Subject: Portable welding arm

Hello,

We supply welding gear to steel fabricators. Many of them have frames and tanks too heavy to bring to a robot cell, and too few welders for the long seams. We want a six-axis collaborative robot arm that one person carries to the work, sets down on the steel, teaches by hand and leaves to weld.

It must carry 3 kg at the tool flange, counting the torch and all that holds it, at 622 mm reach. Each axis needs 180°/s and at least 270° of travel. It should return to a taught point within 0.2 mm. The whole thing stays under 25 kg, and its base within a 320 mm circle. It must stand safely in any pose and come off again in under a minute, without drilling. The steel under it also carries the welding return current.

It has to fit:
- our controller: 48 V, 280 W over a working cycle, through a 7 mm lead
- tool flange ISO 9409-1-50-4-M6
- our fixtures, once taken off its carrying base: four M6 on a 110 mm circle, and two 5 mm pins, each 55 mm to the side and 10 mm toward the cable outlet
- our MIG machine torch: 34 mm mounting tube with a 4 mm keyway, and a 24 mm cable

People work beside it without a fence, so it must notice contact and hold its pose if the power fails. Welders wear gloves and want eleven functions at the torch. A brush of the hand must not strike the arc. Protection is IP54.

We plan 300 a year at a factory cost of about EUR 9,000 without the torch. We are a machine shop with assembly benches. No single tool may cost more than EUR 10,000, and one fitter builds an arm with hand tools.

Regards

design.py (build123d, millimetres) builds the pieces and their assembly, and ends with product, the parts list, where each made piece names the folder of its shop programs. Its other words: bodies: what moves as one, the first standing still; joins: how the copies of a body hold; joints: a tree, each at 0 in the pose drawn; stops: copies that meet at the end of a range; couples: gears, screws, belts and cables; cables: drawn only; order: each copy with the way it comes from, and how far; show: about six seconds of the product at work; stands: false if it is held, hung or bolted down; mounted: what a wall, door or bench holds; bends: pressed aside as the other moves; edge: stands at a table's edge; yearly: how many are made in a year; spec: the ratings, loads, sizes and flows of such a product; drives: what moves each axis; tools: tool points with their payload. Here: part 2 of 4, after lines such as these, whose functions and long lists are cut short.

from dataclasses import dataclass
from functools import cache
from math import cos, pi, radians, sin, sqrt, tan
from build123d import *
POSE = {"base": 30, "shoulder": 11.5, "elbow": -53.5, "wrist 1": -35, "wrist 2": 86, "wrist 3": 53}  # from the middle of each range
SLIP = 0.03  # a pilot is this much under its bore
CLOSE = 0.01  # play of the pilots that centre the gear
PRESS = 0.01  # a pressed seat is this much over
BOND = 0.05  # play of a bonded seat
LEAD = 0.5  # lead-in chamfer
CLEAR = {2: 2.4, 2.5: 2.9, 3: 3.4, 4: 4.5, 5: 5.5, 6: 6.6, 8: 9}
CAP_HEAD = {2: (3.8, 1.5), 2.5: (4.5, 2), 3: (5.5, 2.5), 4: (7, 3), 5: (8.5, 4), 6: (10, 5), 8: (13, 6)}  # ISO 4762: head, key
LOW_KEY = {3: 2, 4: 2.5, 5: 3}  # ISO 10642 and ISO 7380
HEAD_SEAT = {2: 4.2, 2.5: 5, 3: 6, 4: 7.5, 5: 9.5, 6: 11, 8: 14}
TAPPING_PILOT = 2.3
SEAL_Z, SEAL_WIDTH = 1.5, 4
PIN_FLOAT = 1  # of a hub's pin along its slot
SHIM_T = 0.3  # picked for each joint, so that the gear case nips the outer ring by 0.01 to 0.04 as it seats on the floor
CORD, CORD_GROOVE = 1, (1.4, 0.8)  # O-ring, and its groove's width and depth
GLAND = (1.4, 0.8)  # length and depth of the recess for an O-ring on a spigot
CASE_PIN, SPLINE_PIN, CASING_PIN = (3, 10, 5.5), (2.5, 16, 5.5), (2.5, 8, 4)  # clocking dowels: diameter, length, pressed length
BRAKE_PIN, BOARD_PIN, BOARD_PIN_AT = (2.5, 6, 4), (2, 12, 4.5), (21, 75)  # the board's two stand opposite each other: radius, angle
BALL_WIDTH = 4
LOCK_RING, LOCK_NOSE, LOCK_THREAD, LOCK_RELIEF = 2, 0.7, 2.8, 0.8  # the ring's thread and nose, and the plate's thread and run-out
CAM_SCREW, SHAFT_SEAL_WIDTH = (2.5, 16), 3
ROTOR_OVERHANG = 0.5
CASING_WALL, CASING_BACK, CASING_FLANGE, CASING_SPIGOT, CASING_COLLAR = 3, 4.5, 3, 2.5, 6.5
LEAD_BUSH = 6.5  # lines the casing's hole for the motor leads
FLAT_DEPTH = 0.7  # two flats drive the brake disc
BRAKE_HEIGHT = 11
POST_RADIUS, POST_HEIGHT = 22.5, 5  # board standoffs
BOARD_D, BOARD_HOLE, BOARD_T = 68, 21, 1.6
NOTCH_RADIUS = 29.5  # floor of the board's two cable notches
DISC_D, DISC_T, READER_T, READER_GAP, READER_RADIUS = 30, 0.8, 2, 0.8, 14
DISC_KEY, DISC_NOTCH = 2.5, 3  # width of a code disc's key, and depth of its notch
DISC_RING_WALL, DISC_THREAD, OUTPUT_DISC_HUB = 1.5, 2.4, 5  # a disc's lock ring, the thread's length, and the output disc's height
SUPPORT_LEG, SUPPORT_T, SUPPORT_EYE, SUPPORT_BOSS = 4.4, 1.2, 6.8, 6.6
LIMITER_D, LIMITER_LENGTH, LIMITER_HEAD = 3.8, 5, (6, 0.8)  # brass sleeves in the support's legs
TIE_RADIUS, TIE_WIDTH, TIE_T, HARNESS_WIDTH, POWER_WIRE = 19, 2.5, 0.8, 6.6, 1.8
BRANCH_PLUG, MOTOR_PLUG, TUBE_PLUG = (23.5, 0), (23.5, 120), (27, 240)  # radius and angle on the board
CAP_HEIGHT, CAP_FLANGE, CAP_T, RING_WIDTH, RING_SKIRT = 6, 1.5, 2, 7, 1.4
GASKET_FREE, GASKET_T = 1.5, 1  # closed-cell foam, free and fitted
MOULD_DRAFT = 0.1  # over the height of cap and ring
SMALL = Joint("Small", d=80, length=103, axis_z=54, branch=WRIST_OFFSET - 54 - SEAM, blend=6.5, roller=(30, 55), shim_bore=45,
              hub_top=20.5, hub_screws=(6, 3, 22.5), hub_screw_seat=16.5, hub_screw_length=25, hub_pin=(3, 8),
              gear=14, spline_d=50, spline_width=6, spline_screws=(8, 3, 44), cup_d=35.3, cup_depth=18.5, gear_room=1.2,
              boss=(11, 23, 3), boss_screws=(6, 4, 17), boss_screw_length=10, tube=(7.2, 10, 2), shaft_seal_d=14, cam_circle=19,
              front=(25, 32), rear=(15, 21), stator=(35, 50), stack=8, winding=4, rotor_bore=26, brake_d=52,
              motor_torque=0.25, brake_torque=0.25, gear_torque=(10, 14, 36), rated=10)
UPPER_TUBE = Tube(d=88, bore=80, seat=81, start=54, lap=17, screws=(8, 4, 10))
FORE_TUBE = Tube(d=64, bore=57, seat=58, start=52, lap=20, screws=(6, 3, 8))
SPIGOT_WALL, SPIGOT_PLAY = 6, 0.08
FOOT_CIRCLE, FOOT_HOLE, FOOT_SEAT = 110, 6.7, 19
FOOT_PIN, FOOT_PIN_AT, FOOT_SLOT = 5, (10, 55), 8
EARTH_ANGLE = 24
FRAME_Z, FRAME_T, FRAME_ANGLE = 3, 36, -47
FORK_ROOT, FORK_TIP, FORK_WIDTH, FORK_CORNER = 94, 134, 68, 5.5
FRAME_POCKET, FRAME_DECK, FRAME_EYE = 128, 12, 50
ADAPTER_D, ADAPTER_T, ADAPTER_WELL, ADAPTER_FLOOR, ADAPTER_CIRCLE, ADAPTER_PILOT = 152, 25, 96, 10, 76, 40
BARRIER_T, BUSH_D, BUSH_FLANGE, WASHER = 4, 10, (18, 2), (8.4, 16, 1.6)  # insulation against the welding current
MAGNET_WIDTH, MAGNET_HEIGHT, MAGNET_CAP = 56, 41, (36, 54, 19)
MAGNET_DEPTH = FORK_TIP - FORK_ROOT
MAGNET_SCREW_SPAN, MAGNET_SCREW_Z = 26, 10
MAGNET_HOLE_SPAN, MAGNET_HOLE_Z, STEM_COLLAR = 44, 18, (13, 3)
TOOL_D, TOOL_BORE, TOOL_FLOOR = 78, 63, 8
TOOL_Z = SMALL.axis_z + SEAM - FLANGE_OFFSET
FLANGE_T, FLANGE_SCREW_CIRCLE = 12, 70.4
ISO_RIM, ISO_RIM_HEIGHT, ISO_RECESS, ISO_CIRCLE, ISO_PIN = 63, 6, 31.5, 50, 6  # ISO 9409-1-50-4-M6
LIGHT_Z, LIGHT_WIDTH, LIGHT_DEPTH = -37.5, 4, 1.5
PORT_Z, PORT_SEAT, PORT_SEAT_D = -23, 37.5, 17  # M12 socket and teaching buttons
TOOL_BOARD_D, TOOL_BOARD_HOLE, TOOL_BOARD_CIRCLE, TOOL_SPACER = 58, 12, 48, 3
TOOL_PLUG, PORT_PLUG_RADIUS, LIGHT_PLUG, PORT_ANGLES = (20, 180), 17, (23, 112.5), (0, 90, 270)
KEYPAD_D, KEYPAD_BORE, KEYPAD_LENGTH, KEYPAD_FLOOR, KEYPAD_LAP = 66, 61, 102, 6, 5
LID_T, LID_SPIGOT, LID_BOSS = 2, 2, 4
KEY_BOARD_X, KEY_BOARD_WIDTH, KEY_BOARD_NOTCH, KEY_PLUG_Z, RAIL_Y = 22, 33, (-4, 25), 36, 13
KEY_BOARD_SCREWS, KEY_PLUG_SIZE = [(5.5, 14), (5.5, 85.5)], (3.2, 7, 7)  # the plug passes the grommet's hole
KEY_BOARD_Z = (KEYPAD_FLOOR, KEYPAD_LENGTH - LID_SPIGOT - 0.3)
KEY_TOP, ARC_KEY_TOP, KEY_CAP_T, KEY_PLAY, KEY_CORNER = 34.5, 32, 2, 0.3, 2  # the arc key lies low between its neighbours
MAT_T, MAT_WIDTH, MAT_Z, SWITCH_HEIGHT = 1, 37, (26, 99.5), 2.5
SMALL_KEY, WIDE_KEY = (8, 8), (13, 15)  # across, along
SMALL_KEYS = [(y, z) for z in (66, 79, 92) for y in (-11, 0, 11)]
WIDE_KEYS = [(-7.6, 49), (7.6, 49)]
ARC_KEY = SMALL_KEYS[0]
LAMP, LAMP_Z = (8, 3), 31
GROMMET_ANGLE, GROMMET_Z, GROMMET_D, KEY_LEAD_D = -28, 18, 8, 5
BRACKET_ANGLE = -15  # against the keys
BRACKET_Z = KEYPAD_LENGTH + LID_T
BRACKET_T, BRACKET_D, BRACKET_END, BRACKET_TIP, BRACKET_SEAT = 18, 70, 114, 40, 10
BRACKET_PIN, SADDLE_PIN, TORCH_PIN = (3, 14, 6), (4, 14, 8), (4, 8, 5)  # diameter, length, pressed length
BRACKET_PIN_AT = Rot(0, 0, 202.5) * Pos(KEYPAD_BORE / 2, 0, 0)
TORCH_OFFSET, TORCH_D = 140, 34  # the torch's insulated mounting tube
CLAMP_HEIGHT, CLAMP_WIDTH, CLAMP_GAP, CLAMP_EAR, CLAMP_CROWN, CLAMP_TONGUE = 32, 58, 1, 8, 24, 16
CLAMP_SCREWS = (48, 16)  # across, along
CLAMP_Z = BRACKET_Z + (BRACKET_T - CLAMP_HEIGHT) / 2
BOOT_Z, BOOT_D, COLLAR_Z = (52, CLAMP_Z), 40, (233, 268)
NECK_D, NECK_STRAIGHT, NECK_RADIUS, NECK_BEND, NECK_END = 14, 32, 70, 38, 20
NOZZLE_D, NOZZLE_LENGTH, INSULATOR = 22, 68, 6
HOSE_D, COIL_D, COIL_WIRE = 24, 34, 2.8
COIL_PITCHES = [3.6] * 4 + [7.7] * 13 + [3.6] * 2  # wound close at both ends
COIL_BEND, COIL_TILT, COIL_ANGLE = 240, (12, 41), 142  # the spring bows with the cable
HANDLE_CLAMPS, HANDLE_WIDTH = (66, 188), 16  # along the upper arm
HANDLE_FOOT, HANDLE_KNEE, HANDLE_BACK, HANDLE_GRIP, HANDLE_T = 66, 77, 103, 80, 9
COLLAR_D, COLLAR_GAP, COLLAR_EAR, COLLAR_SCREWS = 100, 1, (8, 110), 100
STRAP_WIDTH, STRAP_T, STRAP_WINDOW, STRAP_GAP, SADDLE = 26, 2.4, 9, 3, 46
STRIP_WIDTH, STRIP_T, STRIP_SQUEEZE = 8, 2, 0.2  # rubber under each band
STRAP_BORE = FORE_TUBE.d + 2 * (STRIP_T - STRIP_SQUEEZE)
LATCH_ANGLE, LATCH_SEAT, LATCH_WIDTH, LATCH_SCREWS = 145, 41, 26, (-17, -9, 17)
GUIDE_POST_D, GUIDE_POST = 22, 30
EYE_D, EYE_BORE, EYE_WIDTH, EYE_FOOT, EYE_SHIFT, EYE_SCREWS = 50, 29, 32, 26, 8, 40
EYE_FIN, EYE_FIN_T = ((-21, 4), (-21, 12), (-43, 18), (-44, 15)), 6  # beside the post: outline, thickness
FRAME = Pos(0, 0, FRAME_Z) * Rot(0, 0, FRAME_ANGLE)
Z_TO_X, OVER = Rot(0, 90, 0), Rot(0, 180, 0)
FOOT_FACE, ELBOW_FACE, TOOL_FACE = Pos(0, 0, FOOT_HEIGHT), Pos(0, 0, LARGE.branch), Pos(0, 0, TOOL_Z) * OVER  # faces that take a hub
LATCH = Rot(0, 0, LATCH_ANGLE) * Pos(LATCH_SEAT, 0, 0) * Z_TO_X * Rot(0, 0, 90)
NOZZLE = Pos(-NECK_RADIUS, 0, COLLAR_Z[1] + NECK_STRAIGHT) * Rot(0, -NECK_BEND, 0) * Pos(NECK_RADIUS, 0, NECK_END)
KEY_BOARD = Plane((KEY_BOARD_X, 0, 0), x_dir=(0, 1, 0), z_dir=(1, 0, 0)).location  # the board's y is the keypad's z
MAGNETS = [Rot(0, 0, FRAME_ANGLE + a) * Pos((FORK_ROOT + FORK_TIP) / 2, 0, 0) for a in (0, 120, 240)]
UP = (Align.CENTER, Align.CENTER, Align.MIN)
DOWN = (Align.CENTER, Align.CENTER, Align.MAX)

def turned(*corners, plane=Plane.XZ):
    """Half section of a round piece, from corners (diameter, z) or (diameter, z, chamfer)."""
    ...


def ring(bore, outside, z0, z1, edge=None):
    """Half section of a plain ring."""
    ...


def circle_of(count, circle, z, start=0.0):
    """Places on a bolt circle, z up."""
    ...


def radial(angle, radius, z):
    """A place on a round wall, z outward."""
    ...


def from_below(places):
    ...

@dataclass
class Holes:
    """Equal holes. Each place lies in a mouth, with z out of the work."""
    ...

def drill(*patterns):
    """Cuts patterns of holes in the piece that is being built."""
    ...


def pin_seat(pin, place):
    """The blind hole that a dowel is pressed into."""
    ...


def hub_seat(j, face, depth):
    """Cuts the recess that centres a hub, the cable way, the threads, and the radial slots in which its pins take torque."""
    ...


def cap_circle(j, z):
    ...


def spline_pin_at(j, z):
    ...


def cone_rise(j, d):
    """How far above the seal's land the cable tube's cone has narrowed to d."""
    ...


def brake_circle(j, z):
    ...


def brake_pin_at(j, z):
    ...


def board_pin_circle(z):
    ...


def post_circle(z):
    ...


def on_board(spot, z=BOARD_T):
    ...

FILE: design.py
def make_drive_board():
    """Two dowels, in a hole and a slot, centre and clock its readers; it is clamped between brass."""
    with BuildPart() as board:
        with BuildSketch():
            Circle(BOARD_D / 2)
            Circle(BOARD_HOLE / 2, mode=Mode.SUBTRACT)
            for (_, angle), width in ((BRANCH_PLUG, 12), (MOTOR_PLUG, 17)):
                with Locations(on_board((NOTCH_RADIUS + 5, angle), 0)):
                    RectangleRounded(10, width, 1.5, mode=Mode.SUBTRACT)
            with Locations(*post_circle(0)):
                Circle(1.35, mode=Mode.SUBTRACT)
            hole, slot = board_pin_circle(0)
            with Locations(hole):
                Circle((BOARD_PIN[0] + BOND) / 2, mode=Mode.SUBTRACT)
            with Locations(slot):
                SlotCenterToCenter(PIN_FLOAT, BOARD_PIN[0] + BOND, mode=Mode.SUBTRACT)
        extrude(amount=BOARD_T)
    return board.part


def make_cable_support():
    """Bridges the output disc. The harness is tied to its tongue, and its rounded eye, narrower than the cable tube, holds the wires off the turning rim.
    Its legs are pressed on brass sleeves, which stand 0.1 proud and take all the force of the board screws."""
    foot, top = LIMITER_HEAD[1], SUPPORT_LEG + SUPPORT_T
    with BuildPart() as support:
        with BuildSketch(Plane.XY.offset(SUPPORT_LEG)):
            Circle(DISC_D / 2 + 1)
            with PolarLocations(POST_RADIUS / 2, 3, 60):
                Rectangle(POST_RADIUS, 5)
            with Locations(*post_circle(0)):
                Circle(SUPPORT_BOSS / 2)
            with Locations(on_board((TIE_RADIUS, TUBE_PLUG[1]), 0)):
                with Locations((-TIE_WIDTH, 0)):
                    Rectangle(4 * TIE_WIDTH, HARNESS_WIDTH)
                with Locations((TIE_WIDTH, 0)):
                    Rectangle(2, HARNESS_WIDTH + 2)
            Circle(SUPPORT_EYE / 2, mode=Mode.SUBTRACT)
        extrude(amount=SUPPORT_T)
        fillet(support.faces().sort_by(Axis.Z)[-1].inner_wires()[0].edges(), SUPPORT_T - 0.1)
        with Locations(*post_circle(foot)):
            Cone(SUPPORT_BOSS / 2 - MOULD_DRAFT, SUPPORT_BOSS / 2, SUPPORT_LEG - foot, align=UP)
        drill(Holes(post_circle(top), LIMITER_D - 0.08, top, seat=(HEAD_SEAT[2.5], top - LIMITER_LENGTH + 0.1)))
    return support.part


def screw_notches(j, mode=Mode.ADD):
    with Locations(*[p * Pos(2, 0, 0) for p in cap_circle(j, 0)]):
        SlotCenterToCenter(4, CLEAR[2] + 0.2, mode=mode)


def make_cap_gasket(j):
    """Drawn at its free thickness. It seals inside the screws."""
    with BuildPart() as gasket:
        with BuildSketch():
            Circle(j.d / 2 - RING_SKIRT - 0.3)
            Circle(j.mouth_d / 2 - 2, mode=Mode.SUBTRACT)
            screw_notches(j, Mode.SUBTRACT)
        extrude(amount=GASKET_FREE)
    return gasket.part


def cap_section(j):
    crown, rim, top = j.d - 2 * RING_WIDTH - 0.4, j.d - 2 * RING_SKIRT - 1.2, CAP_HEIGHT - GASKET_T
    under = [(0, top - CAP_T), (crown - 4, top - CAP_T), (crown - 3.4, 0)]
    return under, [(rim, 0), (rim - MOULD_DRAFT, CAP_FLANGE), (crown + 2 * MOULD_DRAFT, CAP_FLANGE), (crown, top, 0.4), (0, top)]


def make_cap(j):
    under, over = cap_section(j)
    with BuildPart() as cap:
        revolve(turned(*under, *over))
        with BuildSketch():
            screw_notches(j)
        extrude(amount=CAP_FLANGE, mode=Mode.SUBTRACT)
    return cap.part


def cap_ring_holes(j):
    return Holes(cap_circle(j, CAP_HEIGHT - GASKET_T), CLEAR[2], CAP_HEIGHT - GASKET_T - CAP_FLANGE, seat=(HEAD_SEAT[2], 2))


def make_cap_ring(j):
    """Holds the cap down; its skirt stops on the housing and sets the gasket's squeeze."""
    window, skirt, top = j.d - 2 * RING_WIDTH, j.d - 2 * RING_SKIRT, CAP_HEIGHT - GASKET_T
    with BuildPart() as bezel:
        revolve(turned((skirt + MOULD_DRAFT, -GASKET_T), (j.d, -GASKET_T), (j.d - 2 * MOULD_DRAFT, top, 0.4), (window, top), (window + 2 * MOULD_DRAFT, CAP_FLANGE), (skirt, CAP_FLANGE)))
        drill(cap_ring_holes(j))
    return bezel.part


# ================================================================ bought parts of a joint
def make_bearing_ring(sizes, width, outer):
    """Inner or outer ring with its half of the seals. The row of balls or rollers is a ridge on the inner ring, in the outer's race"""
    bore, outside = sizes
    middle, land, edge = (bore + outside) / 2, (outside - bore) * 0.36, 0.3 if width < 5 else 0.6
    face, shoulder, race = (outside, outside - land, middle + 0.1) if outer else (bore, bore + land, middle - 0.1)
    row = (outside - bore) / 8
    with BuildPart() as bearing:
        revolve(turned((face, 0, edge), (face, width, edge), (shoulder, width), (shoulder, width - 0.3), (race, width - 0.3), (race, width / 2 + row), (race + 2 * row, width / 2),
                       (race, width / 2 - row), (race, 0.3), (shoulder, 0.3), (shoulder, 0)))
    return bearing.part


def make_bearing_shim(j):
    with BuildPart() as shim:
        revolve(ring(j.shim_bore, j.roller[1] - 0.1, 0, SHIM_T))
    return shim.part


def make_lip_seal(j):
    d, out = j.sleeve_d, j.seal_d
    with BuildPart() as seal:
        revolve(turned((d + 2, 0), (out, 0, 0.4), (out, SEAL_WIDTH), (out - 2.4, SEAL_WIDTH), (out - 2.4, 1.2), (d + 3.4, 1.2), (d + 2.4, 3.6), (d, 3.4), (d, 2.8)))
    return seal.part


def make_shaft_seal(j):
    """Turns with the wave generator, its lip on the cable tube, and keeps the gear's grease from brake and encoders."""
    d, out, z = j.tube[1], j.shaft_seal_d, j.spline_z
    back = z + SHAFT_SEAL_WIDTH
    with BuildPart() as seal:
        revolve(turned((d + 1, back), (out, back, 0.3), (out, z), (out - 1.2, z), (out - 1.2, back - 1), (d + 1.8, back - 1), (d + 1.2, z + 0.3), (d, z + 0.4), (d, z + 0.9)))
    return seal.part


def make_lock_ring(j):
    z, bore, nose = j.relief_z, j.front[1] - 2.4, j.front[1] - 0.2
    with BuildPart() as lock:
        revolve(turned((bore, z), (j.lock_d, z), (j.lock_d, z + LOCK_RING), (nose, z + LOCK_RING), (nose, j.front_z), (bore, j.front_z)))
        with Locations((0, 0, z)):  # slots for the spanner
            Box(j.lock_d + 1, 2, 0.8, align=UP, mode=Mode.SUBTRACT)
    return lock.part


def make_o_ring(j):
    """Drawn round; gear case and housing squeeze it by a fifth."""
    with BuildPart() as seal:
        Torus((j.roller[1] + CORD) / 2, CORD / 2)
    return seal.part


def make_spigot_seal(spigot_d):
    """O-ring, as stretched on a spigot whose shoulder is on z = 0."""
    with BuildPart() as seal:
        with Locations((0, 0, GLAND[0] / 2)):
            Torus((spigot_d + GLAND[1]) / 2, CORD / 2)
    return seal.part


def make_lead_bush():
    with BuildPart() as bush:
        revolve(turned((5.3, -CASING_WALL), (LEAD_BUSH + 0.05, -CASING_WALL, 0.3), (LEAD_BUSH + 0.05, 0), (8, 0), (8, 0.8), (5.3, 0.8, 0.3)))
    return bush.part


def make_circular_spline(j):
    count, _, circle = j.spline_screws
    with BuildPart() as spline:
        revolve(ring(j.cup_d + 0.4, j.spline_d, j.spline_z, j.plate_z, LEAD))  # the fine teeth are drawn as smooth faces
        drill(Holes(circle_of(count, circle, j.plate_z), 3.5, j.spline_width), Holes([spline_pin_at(j, j.plate_z)], SPLINE_PIN[0] + 0.2, j.spline_width))
    return spline.part


def make_flexspline(j):
    (bore, boss, thick), (count, m, circle), z, d = j.boss, j.boss_screws, j.hub_top, j.cup_d
    with BuildPart() as cup:
        revolve(turned((bore, z), (boss, z), (boss, z + 0.5), (d - 0.6, z + 0.5, 2), (d - 0.6, j.spline_z - 0.5), (d, j.spline_z), (d, j.cam_top),
                       (d - 1.8, j.cam_top), (d - 1.8, z + 1.1, 1.7), (boss, z + 1.1), (boss, z + thick), (bore, z + thick, 0.4)))
        drill(Holes(circle_of(count, circle, z + thick), CLEAR[m], thick))
    return cup.part


def cam_holes(j):
    return Holes(from_below(circle_of(4, j.cam_circle, j.spline_z, 45)), CLEAR[CAM_SCREW[0]], j.front_z - j.spline_z)


def make_wave_generator(j):
    """Its hub clamps the front bearing's inner ring. The elliptical cam and its flexible bearing are drawn as one round ring"""
    balls, bore, hub, seal = 0.83 * j.cup_d, j.shaft_bore + 2, j.front[0] + 2.4, j.spline_z + SHAFT_SEAL_WIDTH
    with BuildPart() as cam:
        revolve(turned((j.shaft_seal_d, j.spline_z, 0.3), (j.cup_d - 2, j.spline_z, 0.4), (j.cup_d - 2, j.cam_top, 0.4), (hub, j.cam_top), (hub, j.front_z),
                       (bore, j.front_z, 0.4), (bore, seal), (j.shaft_seal_d, seal)))
        revolve(ring(balls - 2.4, balls + 2.4, j.spline_z, j.spline_z + 2), mode=Mode.SUBTRACT)  # between the races of the flexible bearing
        drill(cam_holes(j))
    return cam.part


def make_stator(j):
    with BuildPart() as stack:
        revolve(ring(*j.stator, j.stack_z, j.stack_z + j.stack, 0.3))
        with Locations(*circle_of(18, j.stator[0], j.stack_z)):
            Box(2.4, 1.2, j.stack, align=UP, mode=Mode.SUBTRACT)  # slot mouths
    return stack.part


def make_windings(j):
    with BuildPart() as windings:
        for z in (j.stack_z - j.winding, j.stack_z + j.stack):
            revolve(ring(j.stator[0] + 2.6, j.stator[1] - 3.6, z, z + j.winding, 1.2))
    return windings.part


def make_magnet_rotor(j):
    outside, z, length = j.stator[0] - 1.2, j.stack_z - ROTOR_OVERHANG, j.stack + 2 * ROTOR_OVERHANG
    with BuildPart() as rotor:
        revolve(ring(j.rotor_bore, outside, z, z + length, 0.4))
        with Locations(*circle_of(20, outside, z)):
            Box(4, 0.5, length, align=UP, mode=Mode.SUBTRACT)  # between the magnets
    return rotor.part


def make_wave_spring(j):
    """Preloads the floating rear bearing, and takes none of the gear's thrust. It is 1.2 high when free, and drawn flat at its fitted height"""
    with BuildPart() as spring:
        revolve(ring(j.rear[1] - 3, j.rear[1] - 0.3, j.back_z + BALL_WIDTH, j.brake_z))
    return spring.part


BOARD_PIN_SEATS = Holes(board_pin_circle(BRAKE_HEIGHT), BOARD_PIN[0] - PRESS, BOARD_PIN[2], "reamed", blind=True)
BRAKE_THREADS = Holes(post_circle(BRAKE_HEIGHT), 2.5, 5, "tapped")
BRAKE_DISC_Z, ARMATURE_Z, COIL_Z = 1.2, 3, 4.6


def brake_holes(j):
    return Holes(brake_circle(j, BRAKE_HEIGHT), CLEAR[2.5], BRAKE_HEIGHT, seat=(HEAD_SEAT[2.5], 3))


def make_brake_body(j):
    """Friction flange, three spacers and the coil body, with threads and dowel holes for an encoder board."""
    with BuildPart() as body:
        revolve(ring(j.rear[0] + 2, j.brake_d, 0, BRAKE_DISC_Z))
        revolve(ring(j.rear[0] + 4, j.brake_d, COIL_Z, BRAKE_HEIGHT))
        with Locations(*brake_circle(j, 0)):
            Cylinder(2.4, COIL_Z + 1, align=UP)
        drill(brake_holes(j), BRAKE_THREADS, BOARD_PIN_SEATS, Holes([brake_pin_at(j, BRAKE_DISC_Z)], BRAKE_PIN[0] + 0.2, BRAKE_DISC_Z))
    return body.part


def make_brake_armature(j):
    """Drawn released, against the coil body, and without its springs and its 0.2 stroke"""
    with BuildPart() as armature:
        revolve(ring(j.rear[0] + 7, j.brake_d - 0.6, ARMATURE_Z, COIL_Z))
        drill(Holes(brake_circle(j, COIL_Z), 5, COIL_Z))
    return armature.part


def make_brake_disc(j):
    with BuildPart() as disc:
        with Locations((0, 0, BRAKE_DISC_Z + 0.1)):
            Cylinder(j.brake_radius - 3, ARMATURE_Z - BRAKE_DISC_Z - 0.2, align=UP)
            Cylinder(j.rear[0] / 2 + 3, COIL_Z - BRAKE_DISC_Z - 0.3, align=UP)
        with BuildSketch():
            Circle(j.rear[0] / 2)
            Rectangle(j.rear[0] - 2 * FLAT_DEPTH + 0.06, j.rear[0] + 1, mode=Mode.INTERSECT)
        extrude(amount=COIL_Z, mode=Mode.SUBTRACT)
    return disc.part


def disc_key(bore, z):
    """Adds the key in a code disc's bore, under the face that its lock ring bears on."""
    with Locations((bore / 2, 0, z)):
        Box(1.2, DISC_KEY - CLOSE, DISC_T, align=DOWN)


def make_motor_disc(j):
    """Its top lies on z = 0. Its hub is clamped on the shaft's shoulder, and runs close in the brake's bore as a gap seal against the linings' dust."""
    bore, hub, end = j.shaft_thread + SLIP, j.rear[0] + 3.5, j.brake_top - 2 - j.motor_disc_z
    with BuildPart() as disc:
        revolve(turned((bore, end), (hub, end), (hub, -DISC_T), (DISC_D, -DISC_T), (DISC_D, 0), (bore, 0)))
        disc_key(bore, 0)
    return disc.part


def make_output_disc(j):
    """Its top lies on z = 0. The lock ring, sunk in its hub, draws it on the cable tube's cone, which is too steep to stick."""
    bore, recess, end = j.tube_thread + SLIP, j.tube_thread + 2 * DISC_RING_WALL + 0.5, -OUTPUT_DISC_HUB
    with BuildPart() as disc:
        revolve(turned((bore, end + cone_rise(j, bore)), (j.tube[1], end), (recess + 2, end), (recess + 2, -DISC_T), (DISC_D, -DISC_T), (DISC_D, 0),
                       (recess, 0), (recess, -LOCK_RING), (bore, -LOCK_RING)))
        disc_key(bore, -LOCK_RING)
    return disc.part


def make_disc_ring(d):
    """Clamps a code disc, at 1 N m in weak thread locker. With it undone the disc lifts off, and frees the board or the brake. Its top lies on z = 0."""
    with BuildPart() as lock:
        revolve(ring(d, d + 2 * DISC_RING_WALL, -LOCK_RING, 0))
        Box(1.5, DISC_D, 0.8, align=DOWN, mode=Mode.SUBTRACT)  # slots for the spanner
    return lock.part


def make_encoder_reader():
    with BuildPart() as reader:
        Box(5, 7, READER_T, align=UP)
    return reader.part


def make_board_plug(size):
    """Keyed socket with its plug pushed in from above; the wires leave at the side."""
    depth, width, height = size
    with BuildPart() as plug:
        Box(depth, width, 3.2, align=UP)
        Box(depth - 1, width - 1, height, align=UP)
        with Locations((0, 0, 3.6)):
            Box(depth, width, height - 3.6, align=UP)
        with Locations((depth / 2, width / 2, 0)):  # key
            Box(1.2, 1.2, height, rotation=(0, 0, 45), align=UP, mode=Mode.SUBTRACT)
    return plug.part


def make_harness_tie():
    """Binds the harness to the cable support, so that no twist reaches the crimps."""
    high = SUPPORT_T + POWER_WIRE
    with BuildPart() as tie:
        with Locations((0, 0, SUPPORT_LEG + high / 2)):
            Box(TIE_WIDTH, HARNESS_WIDTH + 2 * TIE_T, high + 2 * TIE_T)
            fillet(tie.edges().filter_by(Axis.X), TIE_T)
            with Locations((0, HARNESS_WIDTH / 2 + 2, 0)):
                Box(TIE_WIDTH, 3, high + TIE_T)
            Box(TIE_WIDTH, HARNESS_WIDTH, high, mode=Mode.SUBTRACT)
    return tie.part


def make_limiter():
    (head, thick), bore = LIMITER_HEAD, 2.7
    with BuildPart() as limiter:
        revolve(turned((bore, 0), (head, 0), (head, thick), (LIMITER_D, thick), (LIMITER_D, LIMITER_LENGTH, 0.1), (bore, LIMITER_LENGTH)))
    return limiter.part


def make_standoff():
    with BuildPart() as standoff:
        with BuildSketch():
            RegularPolygon(2.5, 6, major_radius=False)
        extrude(amount=POST_HEIGHT)
        Cylinder(1.25, 4, align=DOWN)
        drill(Holes([Pos(0, 0, POST_HEIGHT)], 2.5, 4))
    return standoff.part


# ================================================================ screws and pins
def key_socket(z, key, depth):
    extrude(Plane.XY.offset(z) * Face(Wire.make_polygon([(key / sqrt(3) * cos(pi * i / 3), key / sqrt(3) * sin(pi * i / 3)) for i in range(6)])),
            amount=-depth, mode=Mode.SUBTRACT)


@cache
def make_cap_screw(m, length):
    head, key = CAP_HEAD[m]
    with BuildPart() as screw:
        Cylinder(m / 2, length, align=DOWN)
        Cylinder(head / 2, m, align=UP)
        key_socket(m, key, 0.55 * m)
    return screw.part


@cache
def make_countersunk_screw(m, length):
    with BuildPart() as screw:
        revolve(turned((0, -length), (m, -length), (m, -0.62 * m), (2.24 * m, 0), (0, 0)))
        key_socket(0, LOW_KEY[m], 0.44 * m)
    return screw.part


@cache
def make_button_screw(m, length):
    with BuildPart() as screw:
        Cylinder(m / 2, length, align=DOWN)
        Cylinder(0.95 * m, 0.55 * m, align=UP)
        fillet(screw.edges().sort_by(Axis.Z)[-1], 0.45 * m)
        key_socket(0.55 * m, LOW_KEY[m], 0.35 * m)
    return screw.part


def make_dowel(d, length):
    with BuildPart() as pin:
        revolve(turned((0, 0), (d, 0, d / 10), (d, length, d / 10), (0, length)))
    return pin.part


def make_washer():
    with BuildPart() as washer:
        revolve(ring(*WASHER[:2], 0, WASHER[2]))
    return washer.part


# ================================================================ wrist end
def iso_circle(z):
    return circle_of(4, ISO_CIRCLE, z, 45)


ISO_PIN_AT = Pos(-ISO_CIRCLE / 2, 0, 0)
PORTS = Holes([radial(a, TOOL_D / 2, PORT_Z) for a in PORT_ANGLES], 12, 9, "tapped", seat=(PORT_SEAT_D, TOOL_D / 2 - PORT_SEAT))
LIGHT_HOLE = Holes([radial(LIGHT_PLUG[1], TOOL_D / 2, LIGHT_Z + LIGHT_WIDTH / 2)], 2.5, 8)
FLANGE_THREADS = Holes(circle_of(8, FLANGE_SCREW_CIRCLE, -FLANGE_T, 22.5), 3, 6.5, "tapped", blind=True)
TOOL_BOARD_THREADS = Holes(circle_of(4, TOOL_BOARD_CIRCLE, TOOL_Z + TOOL_FLOOR, 45), 2.5, TOOL_FLOOR, "tapped")
FLANGE_HOLES = Holes(circle_of(8, FLANGE_SCREW_CIRCLE, -ISO_RIM_HEIGHT, 22.5), CLEAR[3], FLANGE_T - ISO_RIM_HEIGHT, seat=(HEAD_SEAT[3], 3.2))
ISO_THREADS = Holes(iso_circle(0), 6, 10, "tapped", blind=True)
ISO_PIN_HOLE = Holes([ISO_PIN_AT], ISO_PIN, 7, "reamed", blind=True)
PORT_PLUG = on_board((PORT_PLUG_RADIUS, PORT_ANGLES[0])) * Rot(0, 0, 90)  # x toward the lead
LEAD_PLUGS = [*[on_board((-PORT_PLUG_RADIUS, angle)) for angle in PORT_ANGLES[1:]], on_board(LIGHT_PLUG)]  # each button's lies across from it


def make_tool_housing():
    gland = TOOL_BORE - SPIGOT_PLAY + 2 * GLAND[1]
    with BuildPart() as housing:
        revolve(turned((0, TOOL_Z), (TOOL_D, TOOL_Z, LEAD), (TOOL_D, -FLANGE_T, LEAD), (gland, -FLANGE_T, 0.3), (gland, -FLANGE_T - GLAND[0]), (TOOL_BORE, -FLANGE_T - GLAND[0]),
                       (TOOL_BORE, TOOL_Z + TOOL_FLOOR), (0, TOOL_Z + TOOL_FLOOR)))
        revolve(ring(TOOL_D - 2 * LIGHT_DEPTH, TOOL_D + 1, LIGHT_Z, LIGHT_Z + LIGHT_WIDTH), mode=Mode.SUBTRACT)
        hub_seat(SMALL, TOOL_FACE, TOOL_FLOOR)
        drill(PORTS, LIGHT_HOLE, FLANGE_THREADS, TOOL_BOARD_THREADS)
    return housing.part


def make_tool_flange():
    with BuildPart() as flange:
        revolve(turned((0, -FLANGE_T - 4), (TOOL_BORE - SPIGOT_PLAY, -FLANGE_T - 4, LEAD), (TOOL_BORE - SPIGOT_PLAY, -FLANGE_T), (TOOL_D, -FLANGE_T, LEAD), (TOOL_D, -ISO_RIM_HEIGHT),
                       (ISO_RIM - SLIP, -ISO_RIM_HEIGHT), (ISO_RIM - SLIP, 0, LEAD), (ISO_RECESS, 0, LEAD), (ISO_RECESS, -10), (0, -10)))
        drill(FLANGE_HOLES, ISO_THREADS, ISO_PIN_HOLE)
    return flange.part


def make_light_ring():
    with BuildPart() as light:
        revolve(ring(TOOL_D - 2 * LIGHT_DEPTH, TOOL_D, LIGHT_Z + 0.05, LIGHT_Z + LIGHT_WIDTH - 0.05))
    return light.part


def make_light_lead_sleeve():
    """Set in silicone, which also seals the hole round the two leads."""
    with BuildPart() as sleeve:
        revolve(ring(1.9, LIGHT_HOLE.d - BOND, -LIGHT_DEPTH - 6.2, -LIGHT_DEPTH - 0.2))
    return sleeve.part


def make_tool_board():
    with BuildPart() as board:
        with BuildSketch():
            Circle(TOOL_BOARD_D / 2)
            Circle(TOOL_BOARD_HOLE / 2, mode=Mode.SUBTRACT)
            with Locations(on_board((TOOL_BOARD_D / 2 + 1.5, LIGHT_PLUG[1]), 0)):  # way for the light ring's leads
                RectangleRounded(6, 5, 1, mode=Mode.SUBTRACT)
            with PolarLocations(TOOL_BOARD_CIRCLE / 2, 4, 45):
                Circle(1.35, mode=Mode.SUBTRACT)
        extrude(amount=BOARD_T)
    return board.part


def make_spacer():
    with BuildPart() as spacer:
        revolve(ring(2.7, 5, 0, TOOL_SPACER))
    return spacer.part


PORT_TAIL, SOCKET_HEIGHT = 11, 7


def make_tool_socket():
    with BuildPart() as socket:
        revolve(turned((0, -PORT_TAIL), (12, -PORT_TAIL), (12, 0), (16, 0), (16, 3), (14, 3), (14, SOCKET_HEIGHT), (12, SOCKET_HEIGHT), (12, 1), (0, 1)))
    return socket.part


PLUG_BEND, PLUG_TAIL, PLUG_TURN = 20, 32, -45  # the socket is keyed at this angle: the plug passes the wrist by 11, and its lead by 6
TOOL_CABLE_PLUG = PORTS.heads()[0] * Pos(0, 0, SOCKET_HEIGHT) * Rot(0, 0, PLUG_TURN)


def make_tool_plug():
    """Angled M12 plug; its lead leaves along +x."""
    with BuildPart() as plug:
        revolve(turned((0, -5), (12, -5), (12, 0), (14, 0), (14, 5), (12, 5), (12, PLUG_BEND + 6, 2), (0, PLUG_BEND + 6)))
        with Locations(Pos(0, 0, PLUG_BEND) * Z_TO_X):
            Cylinder(5.2, 18, align=UP)
            Cone(5, 3.4, PLUG_TAIL, align=UP)
    return plug.part


def make_teach_button():
    with BuildPart() as button:
        revolve(turned((0, -PORT_TAIL), (12, -PORT_TAIL), (12, 0), (16.4, 0), (16.4, 3, 0.8), (11, 3), (11, 2), (10, 2), (10, 3.2), (0, 3.2)))
    return button.part


# ================================================================ keypad
KEYPAD_HOLES = Holes(from_below(iso_circle(0)), CLEAR[6], KEYPAD_FLOOR)
KEYPAD_PIN_HOLE = Holes(from_below([ISO_PIN_AT]), ISO_PIN - 2 * PRESS, KEYPAD_FLOOR, "reamed")
GROMMET_HOLE = Holes([radial(GROMMET_ANGLE, KEYPAD_D / 2, GROMMET_Z)], GROMMET_D, 4)
LID_HOLES = Holes(iso_circle(BRACKET_Z), CLEAR[6], LID_T + LID_SPIGOT)
LID_PIN_HOLE = Holes([BRACKET_PIN_AT * Pos(0, 0, BRACKET_Z)], BRACKET_PIN[0] + 0.2, LID_T + LID_SPIGOT)
KEYPAD_NOTCH = BRACKET_PIN_AT * Pos(-1.4, 0, KEYPAD_LENGTH) * SlotCenterToCenter(3, BRACKET_PIN[0] + SLIP)  # clocks lid and bracket
KEYPAD_NOTCH_DEPTH = BRACKET_PIN[1] - BRACKET_PIN[2] - LID_T + 0.5
KEY_BOARD_PLACES = [KEY_BOARD * Pos(*at, 0) for at in KEY_BOARD_SCREWS]
PLUNGER_Z = BOARD_T + SWITCH_HEIGHT + 0.1


def key_windows():
    """The windows for keys and lamp, in the board's plane."""
    with BuildSketch() as windows:
        for spots, (wide, long) in ((SMALL_KEYS, SMALL_KEY), (WIDE_KEYS, WIDE_KEY)):
            with Locations(*spots):
                RectangleRounded(wide + 2 * KEY_PLAY, long + 2 * KEY_PLAY, KEY_CORNER + KEY_PLAY)
        with Locations((0, LAMP_Z)):
            SlotOverall(LAMP[0] + 2 * KEY_PLAY, LAMP[1] + 2 * KEY_PLAY)
    return KEY_BOARD * windows.sketch


def make_keypad_body():
    with BuildPart() as body:
        revolve(turned((ISO_RECESS, 0), (ISO_RIM + 0.05, 0), (ISO_RIM + 0.05, -KEYPAD_LAP, LEAD), (TOOL_D, -KEYPAD_LAP, LEAD), (TOOL_D, 4), (KEYPAD_D, 8), (KEYPAD_D, KEYPAD_LENGTH),
                       (KEYPAD_BORE, KEYPAD_LENGTH, LEAD), (KEYPAD_BORE, KEYPAD_FLOOR), (ISO_RECESS, KEYPAD_FLOOR)))
        extrude(key_windows(), amount=KEYPAD_D / 2, dir=(1, 0, 0), mode=Mode.SUBTRACT)
        extrude(KEYPAD_NOTCH, amount=-KEYPAD_NOTCH_DEPTH, mode=Mode.SUBTRACT)
        drill(KEYPAD_HOLES, KEYPAD_PIN_HOLE, GROMMET_HOLE)
    return body.part


def make_keypad_lid():
    """Closes the keypad and centres the bracket."""
    with BuildPart() as lid:
        revolve(turned((0, KEYPAD_LENGTH - LID_SPIGOT), (KEYPAD_BORE - BOND, KEYPAD_LENGTH - LID_SPIGOT, LEAD), (KEYPAD_BORE - BOND, KEYPAD_LENGTH), (KEYPAD_D, KEYPAD_LENGTH),
                       (KEYPAD_D, BRACKET_Z), (ISO_RECESS - BOND, BRACKET_Z), (ISO_RECESS - BOND, BRACKET_Z + LID_BOSS, LEAD), (0, BRACKET_Z + LID_BOSS)))
        drill(LID_HOLES, LID_PIN_HOLE)
    return lid.part


def make_keypad_board():
    with BuildPart() as board:
        with BuildSketch():
            with Locations((0, sum(KEY_BOARD_Z) / 2)):
                RectangleRounded(KEY_BOARD_WIDTH, KEY_BOARD_Z[1] - KEY_BOARD_Z[0], 2)
            with Locations(KEY_BOARD_NOTCH):  # way for the lead
                RectangleRounded(30, 30, 2, align=Align.MAX, mode=Mode.SUBTRACT)
            with Locations(*KEY_BOARD_SCREWS):
                Circle(CLEAR[3] / 2, mode=Mode.SUBTRACT)
        extrude(amount=BOARD_T)
    return board.part


def make_board_carrier():
    """Slides into the keypad with the board screwed on and plugged. Its two rails take the push on the keys; two of the long screws run through them."""
    screw = ISO_CIRCLE / 2 / sqrt(2)
    with BuildPart() as carrier:
        with BuildSketch(Plane.XY.offset(KEYPAD_FLOOR)):
            Polygon((10, 0), (12, 0), (12, RAIL_Y), (KEY_BOARD_X, RAIL_Y), (KEY_BOARD_X, 20), (19, 23), (13, 23), (10, 18), align=None)
            with Locations((screw, screw)):
                Circle(CLEAR[6] / 2, mode=Mode.SUBTRACT)
            mirror(about=Plane.XZ)
        extrude(amount=KEY_BOARD_Z[1] - KEY_BOARD_Z[0])
        with Locations((0, 0, KEY_BOARD_NOTCH[1])):  # way for the lead
            Box(KEYPAD_BORE, KEYPAD_BORE, KEY_BOARD_NOTCH[1], align=(Align.CENTER, Align.MAX, Align.MAX), mode=Mode.SUBTRACT)
        with Locations(*KEY_BOARD_PLACES):
            Cylinder(3.2, KEY_BOARD_X - 11, align=DOWN)
        drill(Holes(KEY_BOARD_PLACES, TAPPING_PILOT, 6.5))
    return carrier.part


def keypad_bore(inset=0):
    """The keypad's bore, as the board's frame sees it."""
    return Solid.make_cylinder(KEYPAD_BORE / 2 - inset, 2 * KEYPAD_LENGTH, Plane((0, -KEYPAD_LENGTH / 2, -KEY_BOARD_X), x_dir=(0, 0, -1), z_dir=(0, 1, 0)))


def make_key_mat():
    """Bonded round its rim into the bore, it seals all windows. Each key has a pad for its cap and a plunger over its switch."""
    keys = [(at, SMALL_KEY) for at in SMALL_KEYS] + [(at, WIDE_KEY) for at in WIDE_KEYS]
    with BuildPart() as mat:
        with Locations((0, sum(MAT_Z) / 2)):
            Box(MAT_WIDTH, MAT_Z[1] - MAT_Z[0], KEYPAD_BORE / 2, align=UP)
        add(keypad_bore(), mode=Mode.INTERSECT)
        for at, (wide, long) in keys:
            top = (ARC_KEY_TOP if at == ARC_KEY else KEY_TOP) - KEY_CAP_T - KEY_BOARD_X
            for z, draft in ((0, 0), (top, 2 * MOULD_DRAFT)):
                with BuildSketch(Plane.XY.offset(z)):
                    with Locations(at):
                        RectangleRounded(wide - 2 * draft, long - 2 * draft, KEY_CORNER - draft)
            loft(ruled=True)
        add(keypad_bore(MAT_T), mode=Mode.SUBTRACT)
        for (y, z), _ in keys:
            with Locations((y, z, PLUNGER_Z)):
                Cone(1.5, 1.7, sqrt(KEYPAD_BORE ** 2 / 4 - y * y) - KEY_BOARD_X - PLUNGER_Z, align=UP)
        with BuildSketch():
            with Locations((0, LAMP_Z)):
                SlotOverall(*LAMP)
        extrude(amount=KEYPAD_BORE / 2, mode=Mode.SUBTRACT)
    return mat.part


def make_key_switch():
    with BuildPart() as switch:
        Box(4.2, 3.2, SWITCH_HEIGHT - 0.7, align=UP)
        Cylinder(1.1, SWITCH_HEIGHT, align=UP)
    return switch.part


def make_key_cap(size):
    """Its top lies on z = 0."""
    with BuildPart() as cap:
        with BuildSketch():
            RectangleRounded(*size, KEY_CORNER)
        extrude(amount=-KEY_CAP_T)
        fillet(cap.edges().group_by(Axis.Z)[-1], 1)
    return cap.part


def make_status_lamp():
    """Light guide over the board's LED, bonded into the mat."""
    with BuildPart() as lamp:
        with BuildSketch():
            SlotOverall(*LAMP)
        extrude(amount=KEYPAD_D / 2 - KEY_BOARD_X - PLUNGER_Z)
    return lamp.part


def make_grommet():
    wall = (KEYPAD_D - KEYPAD_BORE) / 2 + 0.4
    with BuildPart() as grommet:
        revolve(turned((KEY_LEAD_D, -wall - 1), (GROMMET_D + 2, -wall - 1), (GROMMET_D + 2, -wall), (GROMMET_D, -wall), (GROMMET_D, 0), (GROMMET_D + 2, 0),
                       (GROMMET_D + 2, 1.5, 0.7), (KEY_LEAD_D, 1.5)))
    return grommet.part


def make_cable_tie():
    """Tied on the keypad's lead outside the mouth and drawn back to the grommet, it takes a pull off the plug."""
    with BuildPart() as tie:
        revolve(ring(KEY_LEAD_D - 0.2, KEY_LEAD_D + 2, -2.5, 0))
        with Locations((0, KEY_LEAD_D / 2 + 2, 0)):
            Box(4, 3, 3.5, align=DOWN)
    return tie.part


# ================================================================ bracket, clamp and torch
TONGUE_SCREWS = [(BRACKET_END - CLAMP_TONGUE / 2, y) for y in (-10, 10)]
BRACKET_HOLES = Holes(circle_of(8, ISO_CIRCLE, BRACKET_T, -BRACKET_ANGLE), CLEAR[6], BRACKET_T, seat=(HEAD_SEAT[6], BRACKET_SEAT))
BRACKET_THREADS = Holes([Pos(x, y, BRACKET_T) for x, y in TONGUE_SCREWS], 6, BRACKET_T, "tapped")
TONGUE_HOLES = Holes(from_below([Pos(x - TORCH_OFFSET, y, 0) for x, y in TONGUE_SCREWS]), CLEAR[6], BRACKET_Z - CLAMP_Z)
BRACKET_PIN_SEAT = pin_seat(BRACKET_PIN, Rot(0, 0, -BRACKET_ANGLE) * BRACKET_PIN_AT * OVER)
SADDLE_PIN_SEAT = pin_seat(SADDLE_PIN, Pos(TONGUE_SCREWS[0][0], 0, 0) * OVER)
TORCH_PIN_SEAT = pin_seat(TORCH_PIN, Pos(-TORCH_D / 2, 0, CLAMP_HEIGHT / 2) * Z_TO_X)
TONGUE_SLOT = Pos(TONGUE_SCREWS[0][0] - TORCH_OFFSET, 0) * SlotCenterToCenter(PIN_FLOAT, SADDLE_PIN[0] + SLIP)


def clamp_pattern(x):
    return [Pos(x, s * CLAMP_SCREWS[0] / 2, (CLAMP_HEIGHT + t * CLAMP_SCREWS[1]) / 2) * Z_TO_X for s in (-1, 1) for t in (-1, 1)]


CLAMP_THREADS = Holes(clamp_pattern(-CLAMP_GAP / 2), 5, 9, "tapped", blind=True)
CLAMP_SEATS = Holes(clamp_pattern(CLAMP_EAR + 6), CLEAR[5], CLAMP_EAR + 6, seat=(HEAD_SEAT[5], 6.5))

def make_bracket():
    slant = radians(7.5)
    x, y = BRACKET_D / 2 * sin(slant), BRACKET_D / 2 * cos(slant)
    with BuildPart() as bracket:
        with BuildSketch():
            with BuildLine():
                ThreePointArc((x, y), (-BRACKET_D / 2, 0), (x, -y))
                Polyline((x, -y), (BRACKET_END, -BRACKET_TIP / 2), (BRACKET_END, BRACKET_TIP / 2), (x, y))
            make_face()
            Circle(ISO_RECESS / 2, mode=Mode.SUBTRACT)
        extrude(amount=BRACKET_T)
        drill(BRACKET_HOLES, BRACKET_THREADS, BRACKET_PIN_SEAT, SADDLE_PIN_SEAT)
    return bracket.part


def make_torch_saddle():
    back, half = BRACKET_END - TORCH_OFFSET, CLAMP_WIDTH / 2
    with BuildPart() as saddle:
        with BuildSketch():
            Polygon((back - CLAMP_TONGUE, 0), (-CLAMP_GAP / 2, 0), (-CLAMP_GAP / 2, half), (-15, half), (back, BRACKET_TIP / 2), (back - CLAMP_TONGUE, BRACKET_TIP / 2 - 3), align=None)
            mirror(about=Plane.XZ)
            fillet(vertices().filter_by_position(Axis.X, back - 0.1, back + 0.1).filter_by(lambda v: abs(v.Y) > 1), 8)
            Circle(TORCH_D / 2, mode=Mode.SUBTRACT)
        extrude(amount=CLAMP_HEIGHT)
        with Locations((back, 0, BRACKET_Z - CLAMP_Z)):  # step for the bracket's end
            Box(CLAMP_TONGUE, CLAMP_WIDTH, CLAMP_HEIGHT, align=(Align.MAX, Align.CENTER, Align.MIN), mode=Mode.SUBTRACT)
        extrude(TONGUE_SLOT, amount=CLAMP_HEIGHT, mode=Mode.SUBTRACT)
        drill(TONGUE_HOLES, CLAMP_THREADS, TORCH_PIN_SEAT)
        with Locations(*TORCH_PIN_SEAT.places):  # the hole's mouth in the round bed
            Cylinder(TORCH_PIN_SEAT.d / 2, 1, mode=Mode.SUBTRACT)
    return saddle.part


def make_torch_clamp():
    half = CLAMP_WIDTH / 2
    with BuildPart() as clamp:
        with BuildSketch():
            Polygon((CLAMP_GAP / 2, 0), (CLAMP_CROWN, 0), (CLAMP_CROWN, 9), (15, 17), (CLAMP_EAR, 21), (CLAMP_EAR, half), (CLAMP_GAP / 2, half), align=None)
            mirror(about=Plane.XZ)
            fillet(vertices().filter_by(lambda v: abs(abs(v.Y) - 21) < 0.1), 6.5)
            Circle(TORCH_D / 2, mode=Mode.SUBTRACT)
        extrude(amount=CLAMP_HEIGHT)
        drill(CLAMP_SEATS)
    return clamp.part


LINER = 5  # bore for wire and gas, from the cable to the tip


TORCH_SCREW = Holes([radial(20, TORCH_D / 2, COLLAR_Z[0] - 9)], 4, 7, "tapped", blind=True, seat=(8, 0.6))


def make_torch_body():
    """Its boot stops on the clamp, and its keyway takes the saddle's pin."""
    with BuildPart() as body:
        revolve(turned((LINER, BOOT_Z[0] + 6), (HOSE_D + 4, BOOT_Z[0] + 6), (HOSE_D + 4, BOOT_Z[0]), (BOOT_D - 3, BOOT_Z[0]), (BOOT_D, BOOT_Z[1] - 10), (BOOT_D + 2, BOOT_Z[1] - 9),
                       (BOOT_D + 2, BOOT_Z[1] - 6), (BOOT_D, BOOT_Z[1] - 5), (BOOT_D, BOOT_Z[1], 1), (TORCH_D, BOOT_Z[1]), (TORCH_D, COLLAR_Z[0]), (LINER, COLLAR_Z[0])))
        drill(TORCH_SCREW)
        with BuildSketch(Plane(radial(180, TORCH_D / 2, CLAMP_Z + CLAMP_HEIGHT / 2))):
            SlotCenterToCenter(2 * PIN_FLOAT, TORCH_PIN[0] + SLIP)
        extrude(amount=TORCH_PIN[2] - TORCH_PIN[1] - 0.5, mode=Mode.SUBTRACT)
    return body.part


def make_torch_collar():
    with BuildPart() as collar:
        revolve(ring(NECK_D, TORCH_D + 1, *COLLAR_Z, 1))
    return collar.part


def make_torch_neck():
    with BuildPart() as neck:
        with BuildLine(Plane.XZ):
            stem = Line((0, COLLAR_Z[0]), (0, COLLAR_Z[1] + NECK_STRAIGHT))
            bend = JernArc(stem @ 1, (0, 1), NECK_RADIUS, NECK_BEND)
            PolarLine(bend @ 1, NECK_END, 90 + NECK_BEND)
        with BuildSketch(Plane.XY.offset(COLLAR_Z[0])):
            Circle(NECK_D / 2)
            Circle(LINER / 2, mode=Mode.SUBTRACT)
        sweep()
        revolve(NOZZLE * turned((NECK_D - 1, -13), (NOZZLE_D, -8), (NOZZLE_D, -4), (NOZZLE_D + 2, -4), (NOZZLE_D + 2, 0), (18, 0), (18, 22), (10, 22), (10, 44), (LINER, 44),
                                (LINER, 0), (LINER + 1, -1)), Axis(NOZZLE.position, Plane(NOZZLE).z_dir))  # nozzle seat and tip holder
        with Locations(NOZZLE * Pos(0, 0, 30) * Z_TO_X):  # gas outlets
            Cylinder(1.2, 12, mode=Mode.SUBTRACT)
    return neck.part


def make_torch_insulator():
    with BuildPart() as insulator:
        revolve(ring(18, NOZZLE_D + 3, 0, INSULATOR, 0.8))
    return insulator.part


def make_torch_nozzle():
    end = INSULATOR + NOZZLE_LENGTH
    with BuildPart() as nozzle:
        revolve(turned((18, INSULATOR), (NOZZLE_D, INSULATOR), (NOZZLE_D, end - 24), (NOZZLE_D - 4, end), (15, end), (18, end - 24)))
    return nozzle.part


def make_contact_tip():
    with BuildPart() as tip:
        revolve(turned((1.4, 44), (8, 44), (8, 64), (5, 72), (1.4, 72)))
    return tip.part


def along_coil(share):
    """A place on the bowed axis of the torch's spring, z toward the cable."""
    first, last = COIL_TILT
    return (Pos(0, 0, BOOT_Z[0] - 5) * Rot(0, 0, COIL_ANGLE) * Rot(180, 0, 0) * Rot(0, first, 0) * Pos(COIL_BEND, 0, 0)
            * Rot(0, (last - first) * share, 0) * Pos(-COIL_BEND, 0, 0))


def make_torch_spring():
    rises = [pitch for pitch in COIL_PITCHES for _ in range(10)]
    with BuildPart() as spring:
        with BuildLine():
            wire = Spline(*[(along_coil(sum(rises[:i]) / sum(rises)) * Rot(0, 0, 36 * i) * Pos(COIL_D / 2, 0, 0)).position for i in range(len(rises) + 1)])
        with BuildSketch(Plane(wire @ 0, z_dir=wire % 0)):
            Circle(COIL_WIRE / 2)
        sweep(is_frenet=True)
    return spring.part


# ================================================================ handle
def collar_pattern(x):
    return [Pos(x, s * COLLAR_SCREWS / 2, 0) * Z_TO_X for s in (-1, 1)]


COLLAR_HOLES = Holes(collar_pattern(COLLAR_EAR[0] + 14), CLEAR[4], COLLAR_EAR[0] + 14, seat=(HEAD_SEAT[4], 14.5))
COLLAR_THREADS = Holes([p * OVER for p in collar_pattern(COLLAR_GAP / 2)], 4, 20, "tapped")
LUG_HOLE = Holes([Pos(UPPER_TUBE.d / 2 - 1, 0, 0) * Z_TO_X * OVER], CLEAR[5], HANDLE_FOOT - UPPER_TUBE.d / 2 + 1, seat=(HEAD_SEAT[5], 14.5))
HANDLE_SPAN = HANDLE_CLAMPS[1] - HANDLE_CLAMPS[0]
HANDLE_THREADS = Holes([Pos(HANDLE_FOOT, s * HANDLE_SPAN / 2, 0) * Z_TO_X * OVER for s in (-1, 1)], 5, 9, "tapped", blind=True)


def make_collar_half(lug):
    """Half of a clamp round the upper arm; the one with the lug carries the handle."""
    with BuildPart() as half:
        with BuildSketch():
            Circle(COLLAR_D / 2)
            Rectangle(2 * COLLAR_EAR[0], COLLAR_EAR[1])
            if lug:
                Rectangle(HANDLE_FOOT, HANDLE_WIDTH, align=(Align.MIN, Align.CENTER))
            fillet(vertices().filter_by(lambda v: v.X > 1 and abs(v.Y) > 1 and abs(Vector(v).length - COLLAR_D / 2) < 0.01), 5.5)
            Circle(UPPER_TUBE.d / 2, mode=Mode.SUBTRACT)
            split(bisect_by=Plane.YZ.offset(COLLAR_GAP / 2))
        extrude(amount=HANDLE_WIDTH / 2, both=True)
        drill(*((COLLAR_HOLES, LUG_HOLE) if lug else (COLLAR_THREADS,)))
    return half.part


HANDLE_EDGE = 3


def make_handle():
    outer, inner, grip = (HANDLE_SPAN + HANDLE_WIDTH) / 2, (HANDLE_SPAN - HANDLE_WIDTH) / 2, HANDLE_GRIP / 2
    with BuildPart() as handle:
        with BuildSketch():
            Polygon((HANDLE_BACK, 0), (HANDLE_BACK, grip), (HANDLE_KNEE + 1, outer), (HANDLE_FOOT, outer), (HANDLE_FOOT, inner), (HANDLE_KNEE + 2, inner),
                    (HANDLE_BACK - HANDLE_T, grip - 4), (HANDLE_BACK - HANDLE_T, 0), align=None)
            mirror(about=Plane.XZ)
            fillet(vertices().filter_by(lambda v: v.X > HANDLE_FOOT + 1 and abs(v.Y) > 1), 8)
        extrude(amount=HANDLE_WIDTH / 2, both=True)
        fillet(handle.edges().filter_by(lambda e: abs(e.center().Z) > 1 and e.center().X > HANDLE_FOOT + 1), HANDLE_EDGE)
        drill(HANDLE_THREADS)
    return handle.part


# ================================================================ cable guide
SADDLE_HOLE = Holes([Pos(FORE_TUBE.d / 2 - 1, 0, 0) * Z_TO_X * OVER], CLEAR[5] + 0.2, 20, seat=(HEAD_SEAT[5], 8))
EYE_FOOT_HOLE = Holes([Pos(0, 0, -EYE_SHIFT) * Z_TO_X], CLEAR[5] + 0.2, EYE_FOOT, seat=(HEAD_SEAT[5], 20.5))
EYE_HOLES = Holes([Pos(EYE_D / 2, s * EYE_SCREWS / 2, 0) * Z_TO_X for s in (-1, 1)], 3.4, EYE_D / 2, seat=(6.6, EYE_D / 2 - 9))
POST_THREADS = Holes([Pos(0, 0, GUIDE_POST), OVER], 5, 11.5, "tapped", blind=True)


def strap_slit():
    with Locations(Rot(0, 0, LATCH_ANGLE) * Pos(LATCH_SEAT, 5, 0)):
        Rectangle(24, STRAP_GAP, mode=Mode.SUBTRACT)


def make_strap_liner():
    """Drawn at its free thickness."""
    with BuildPart() as liner:
        with BuildSketch():
            Circle(STRAP_BORE / 2)
            Circle(STRAP_BORE / 2 - STRIP_T, mode=Mode.SUBTRACT)
            strap_slit()
        extrude(amount=STRIP_WIDTH / 2, both=True)
    return liner.part


def make_guide_strap():
    """Its thin bands spring open far enough to leave the tube."""
    with BuildPart() as strap:
        with BuildSketch():
            Circle(STRAP_BORE / 2 + STRAP_T)
            Polygon((25, -24), (SADDLE, -13), (SADDLE, 13), (25, 24), align=None)
            with Locations(Rot(0, 0, LATCH_ANGLE) * Pos(LATCH_SEAT - 9, 0, 0)):  # pads for the latch
                RectangleRounded(18, 44, 2)
            Circle(STRAP_BORE / 2, mode=Mode.SUBTRACT)
            strap_slit()
        extrude(amount=STRAP_WIDTH / 2, both=True)
        for first, sweep_angle in ((24, 80), (188, 148)):  # windows between the two bands
            revolve(Rot(0, 0, first) * ring(FORE_TUBE.d - 2, 2 * SADDLE + 6, -STRAP_WINDOW / 2, STRAP_WINDOW / 2), revolution_arc=sweep_angle, mode=Mode.SUBTRACT)
        drill(SADDLE_HOLE, Holes([LATCH * Pos(x, 0, 0) for x in LATCH_SCREWS], TAPPING_PILOT, 6.3))
    return strap.part


LATCH_T = 1


def make_latch():
    """Base, lever and bail of the toggle latch, shut past dead centre."""
    with BuildPart() as latch:
        with Locations((-10, 0, 0)):
            Box(24, LATCH_WIDTH - 4, 7, align=UP)
        with Locations((-13, 0, LATCH_T)):  # window in the lever
            Box(15, LATCH_WIDTH - 11, 7, align=UP, mode=Mode.SUBTRACT)
        with Locations((-10, 0, LATCH_T)):
            Box(24, LATCH_WIDTH - 7, 5, align=UP, mode=Mode.SUBTRACT)
        with BuildSketch(Plane.XY.offset(7)):  # thumb tab
            with Locations((-25, 0)):
                RectangleRounded(8, STRAP_WINDOW, 2)
        extrude(amount=-LATCH_T)
        with BuildSketch(Plane.XY.offset(2.5)):  # bail
            with Locations((8, 0)):
                RectangleRounded(10, LATCH_WIDTH, 3)
                RectangleRounded(6, LATCH_WIDTH - 4.4, 1, mode=Mode.SUBTRACT)
        extrude(amount=2)
        with Locations((-3, 0, 3.5)):  # trunnion, and the bail's threaded stem in it
            Cylinder(2, LATCH_WIDTH - 5, rotation=(90, 0, 0))
            with Locations((2, 0, 0)):
                Cylinder(1.25, 10, rotation=(0, 90, 0))
        drill(Holes([Pos(x, 0, LATCH_T) for x in LATCH_SCREWS[:2]], 3.2, LATCH_T))
    return latch.part


def make_latch_hook():
    with BuildPart() as hook:
        with BuildSketch(Plane.XZ):
            Polygon((9, 0), (21, 0), (21, LATCH_T), (11, LATCH_T), (11, 4.5), (13, 4.5), (13, 6), (9, 6), align=None)
        extrude(amount=5, both=True)
        drill(Holes([Pos(LATCH_SCREWS[2], 0, LATCH_T)], 3.2, LATCH_T))
    return hook.part


def make_tapping_screw(length):
    with BuildPart() as screw:
        revolve(turned((0, -length), (2.9, -length, 0.6), (2.9, 0), (5.6, 0), (5.6, 2.2, 0.8), (0, 2.2)))
        key_socket(2.2, 2, 1.2)
    return screw.part


def make_guide_post():
    with BuildPart() as post:
        revolve(turned((0, 0), (GUIDE_POST_D - 0.5, 0, 1), (GUIDE_POST_D - 0.5, GUIDE_POST, 1), (0, GUIDE_POST)))
        drill(POST_THREADS)
    return post.part


def make_guide_eye(foot):
    """Half of the bell-mouthed eye that the welding cable slides in."""
    half = EYE_WIDTH / 2
    with BuildPart() as eye:
        revolve(turned((0, -half), (EYE_D, -half), (EYE_D, half), (0, half)))
        fillet(eye.edges().filter_by(GeomType.CIRCLE), 6)
        split(bisect_by=Plane.YZ, keep=Keep.BOTTOM if foot else Keep.TOP)
        if foot:
            with Locations(Pos(-EYE_FOOT, 0, -EYE_SHIFT) * Z_TO_X):
                Cylinder(GUIDE_POST_D / 2 + 1, 9, align=UP)
            with BuildSketch(Plane.XZ) as fin:
                Polygon(*EYE_FIN, align=None)
                fillet(fin.vertices(), 1)
            extrude(amount=EYE_FIN_T / 2, both=True)
            drill(EYE_FOOT_HOLE, Holes([Pos(0, s * EYE_SCREWS / 2, 0) * Z_TO_X for s in (-1, 1)], TAPPING_PILOT, 9))
        else:
            drill(EYE_HOLES)
        revolve(turned((0, -half), (EYE_BORE + 5, -half), (EYE_BORE, -half + 6), (EYE_BORE, half - 6), (EYE_BORE + 5, half), (0, half)), mode=Mode.SUBTRACT)
    return eye.part


# ================================================================ magnetic base
ADAPTER_TURN = 90 - POSE["base"] - FRAME_ANGLE  # the adapter's threads against the frame
FRAME_THREADS = Holes(circle_of(4, ADAPTER_CIRCLE, FRAME_T, ADAPTER_TURN), 8, FRAME_DECK, "tapped")
ADAPTER_HOLES = Holes(circle_of(4, ADAPTER_CIRCLE, ADAPTER_FLOOR - ADAPTER_T), BUSH_D + 0.5, ADAPTER_FLOOR)
BARRIER_HOLES = Holes(circle_of(4, ADAPTER_CIRCLE, 0), BUSH_D + 0.5, BARRIER_T)
ADAPTER_THREADS = Holes(circle_of(4, FOOT_CIRCLE, 0, 45), 6, 13, "tapped", blind=True)
GUARD_PIN_AT = Rot(0, 0, EARTH_ANGLE) * Pos(-FOOT_CIRCLE / 2, 0, 0)  # a foot that is turned half round stands on this pin with its earth lobe
ADAPTER_PINS = Holes([*[Pos(FOOT_PIN_AT[0], s * FOOT_PIN_AT[1], 0) for s in (-1, 1)], GUARD_PIN_AT], FOOT_PIN - 2 * PRESS, 9, "reamed", blind=True)


def magnet_pattern(half_width):
    return [Pos(x * MAGNET_SCREW_SPAN / 2, s * half_width, MAGNET_SCREW_Z) * Rot(-90 * s, 0, 0) for s in (-1, 1) for x in (-1, 1)]


MAGNET_THREADS = Holes(magnet_pattern(MAGNET_WIDTH / 2), 5, 8, "tapped")
MAGNET_FACE_HOLES = Holes([Pos(MAGNET_DEPTH / 2, s * MAGNET_HOLE_SPAN / 2, MAGNET_HOLE_Z) * Z_TO_X for s in (-1, 1)], 4.2, 8)  # spare fixing holes
FORK_HOLES = Holes([FRAME.inverse() * m * p for m in MAGNETS for p in magnet_pattern(FORK_WIDTH / 2)], CLEAR[5], (FORK_WIDTH - MAGNET_WIDTH) / 2 + 1)


def make_base_frame():
    with BuildPart() as frame:
        with BuildSketch():
            corners = [(FORK_ROOT, -FORK_WIDTH / 2), (FORK_TIP, -FORK_WIDTH / 2), (FORK_TIP, FORK_WIDTH / 2), (FORK_ROOT, FORK_WIDTH / 2)]
            Polygon(*[Vector(c).rotate(Axis.Z, a) for a in (0, 120, 240) for c in corners], align=None)
            fillet(vertices().filter_by(lambda v: Vector(v).length < FORK_TIP), 8)
            with PolarLocations(FORK_TIP, 3):
                RectangleRounded(2 * MAGNET_DEPTH, MAGNET_WIDTH + 0.1, FORK_CORNER, mode=Mode.SUBTRACT)
            Circle(FRAME_EYE / 2, mode=Mode.SUBTRACT)
        extrude(amount=FRAME_T)
        Cylinder(FRAME_POCKET / 2, FRAME_T - FRAME_DECK, align=UP, mode=Mode.SUBTRACT)
        drill(FRAME_THREADS, FORK_HOLES)
    return frame.part
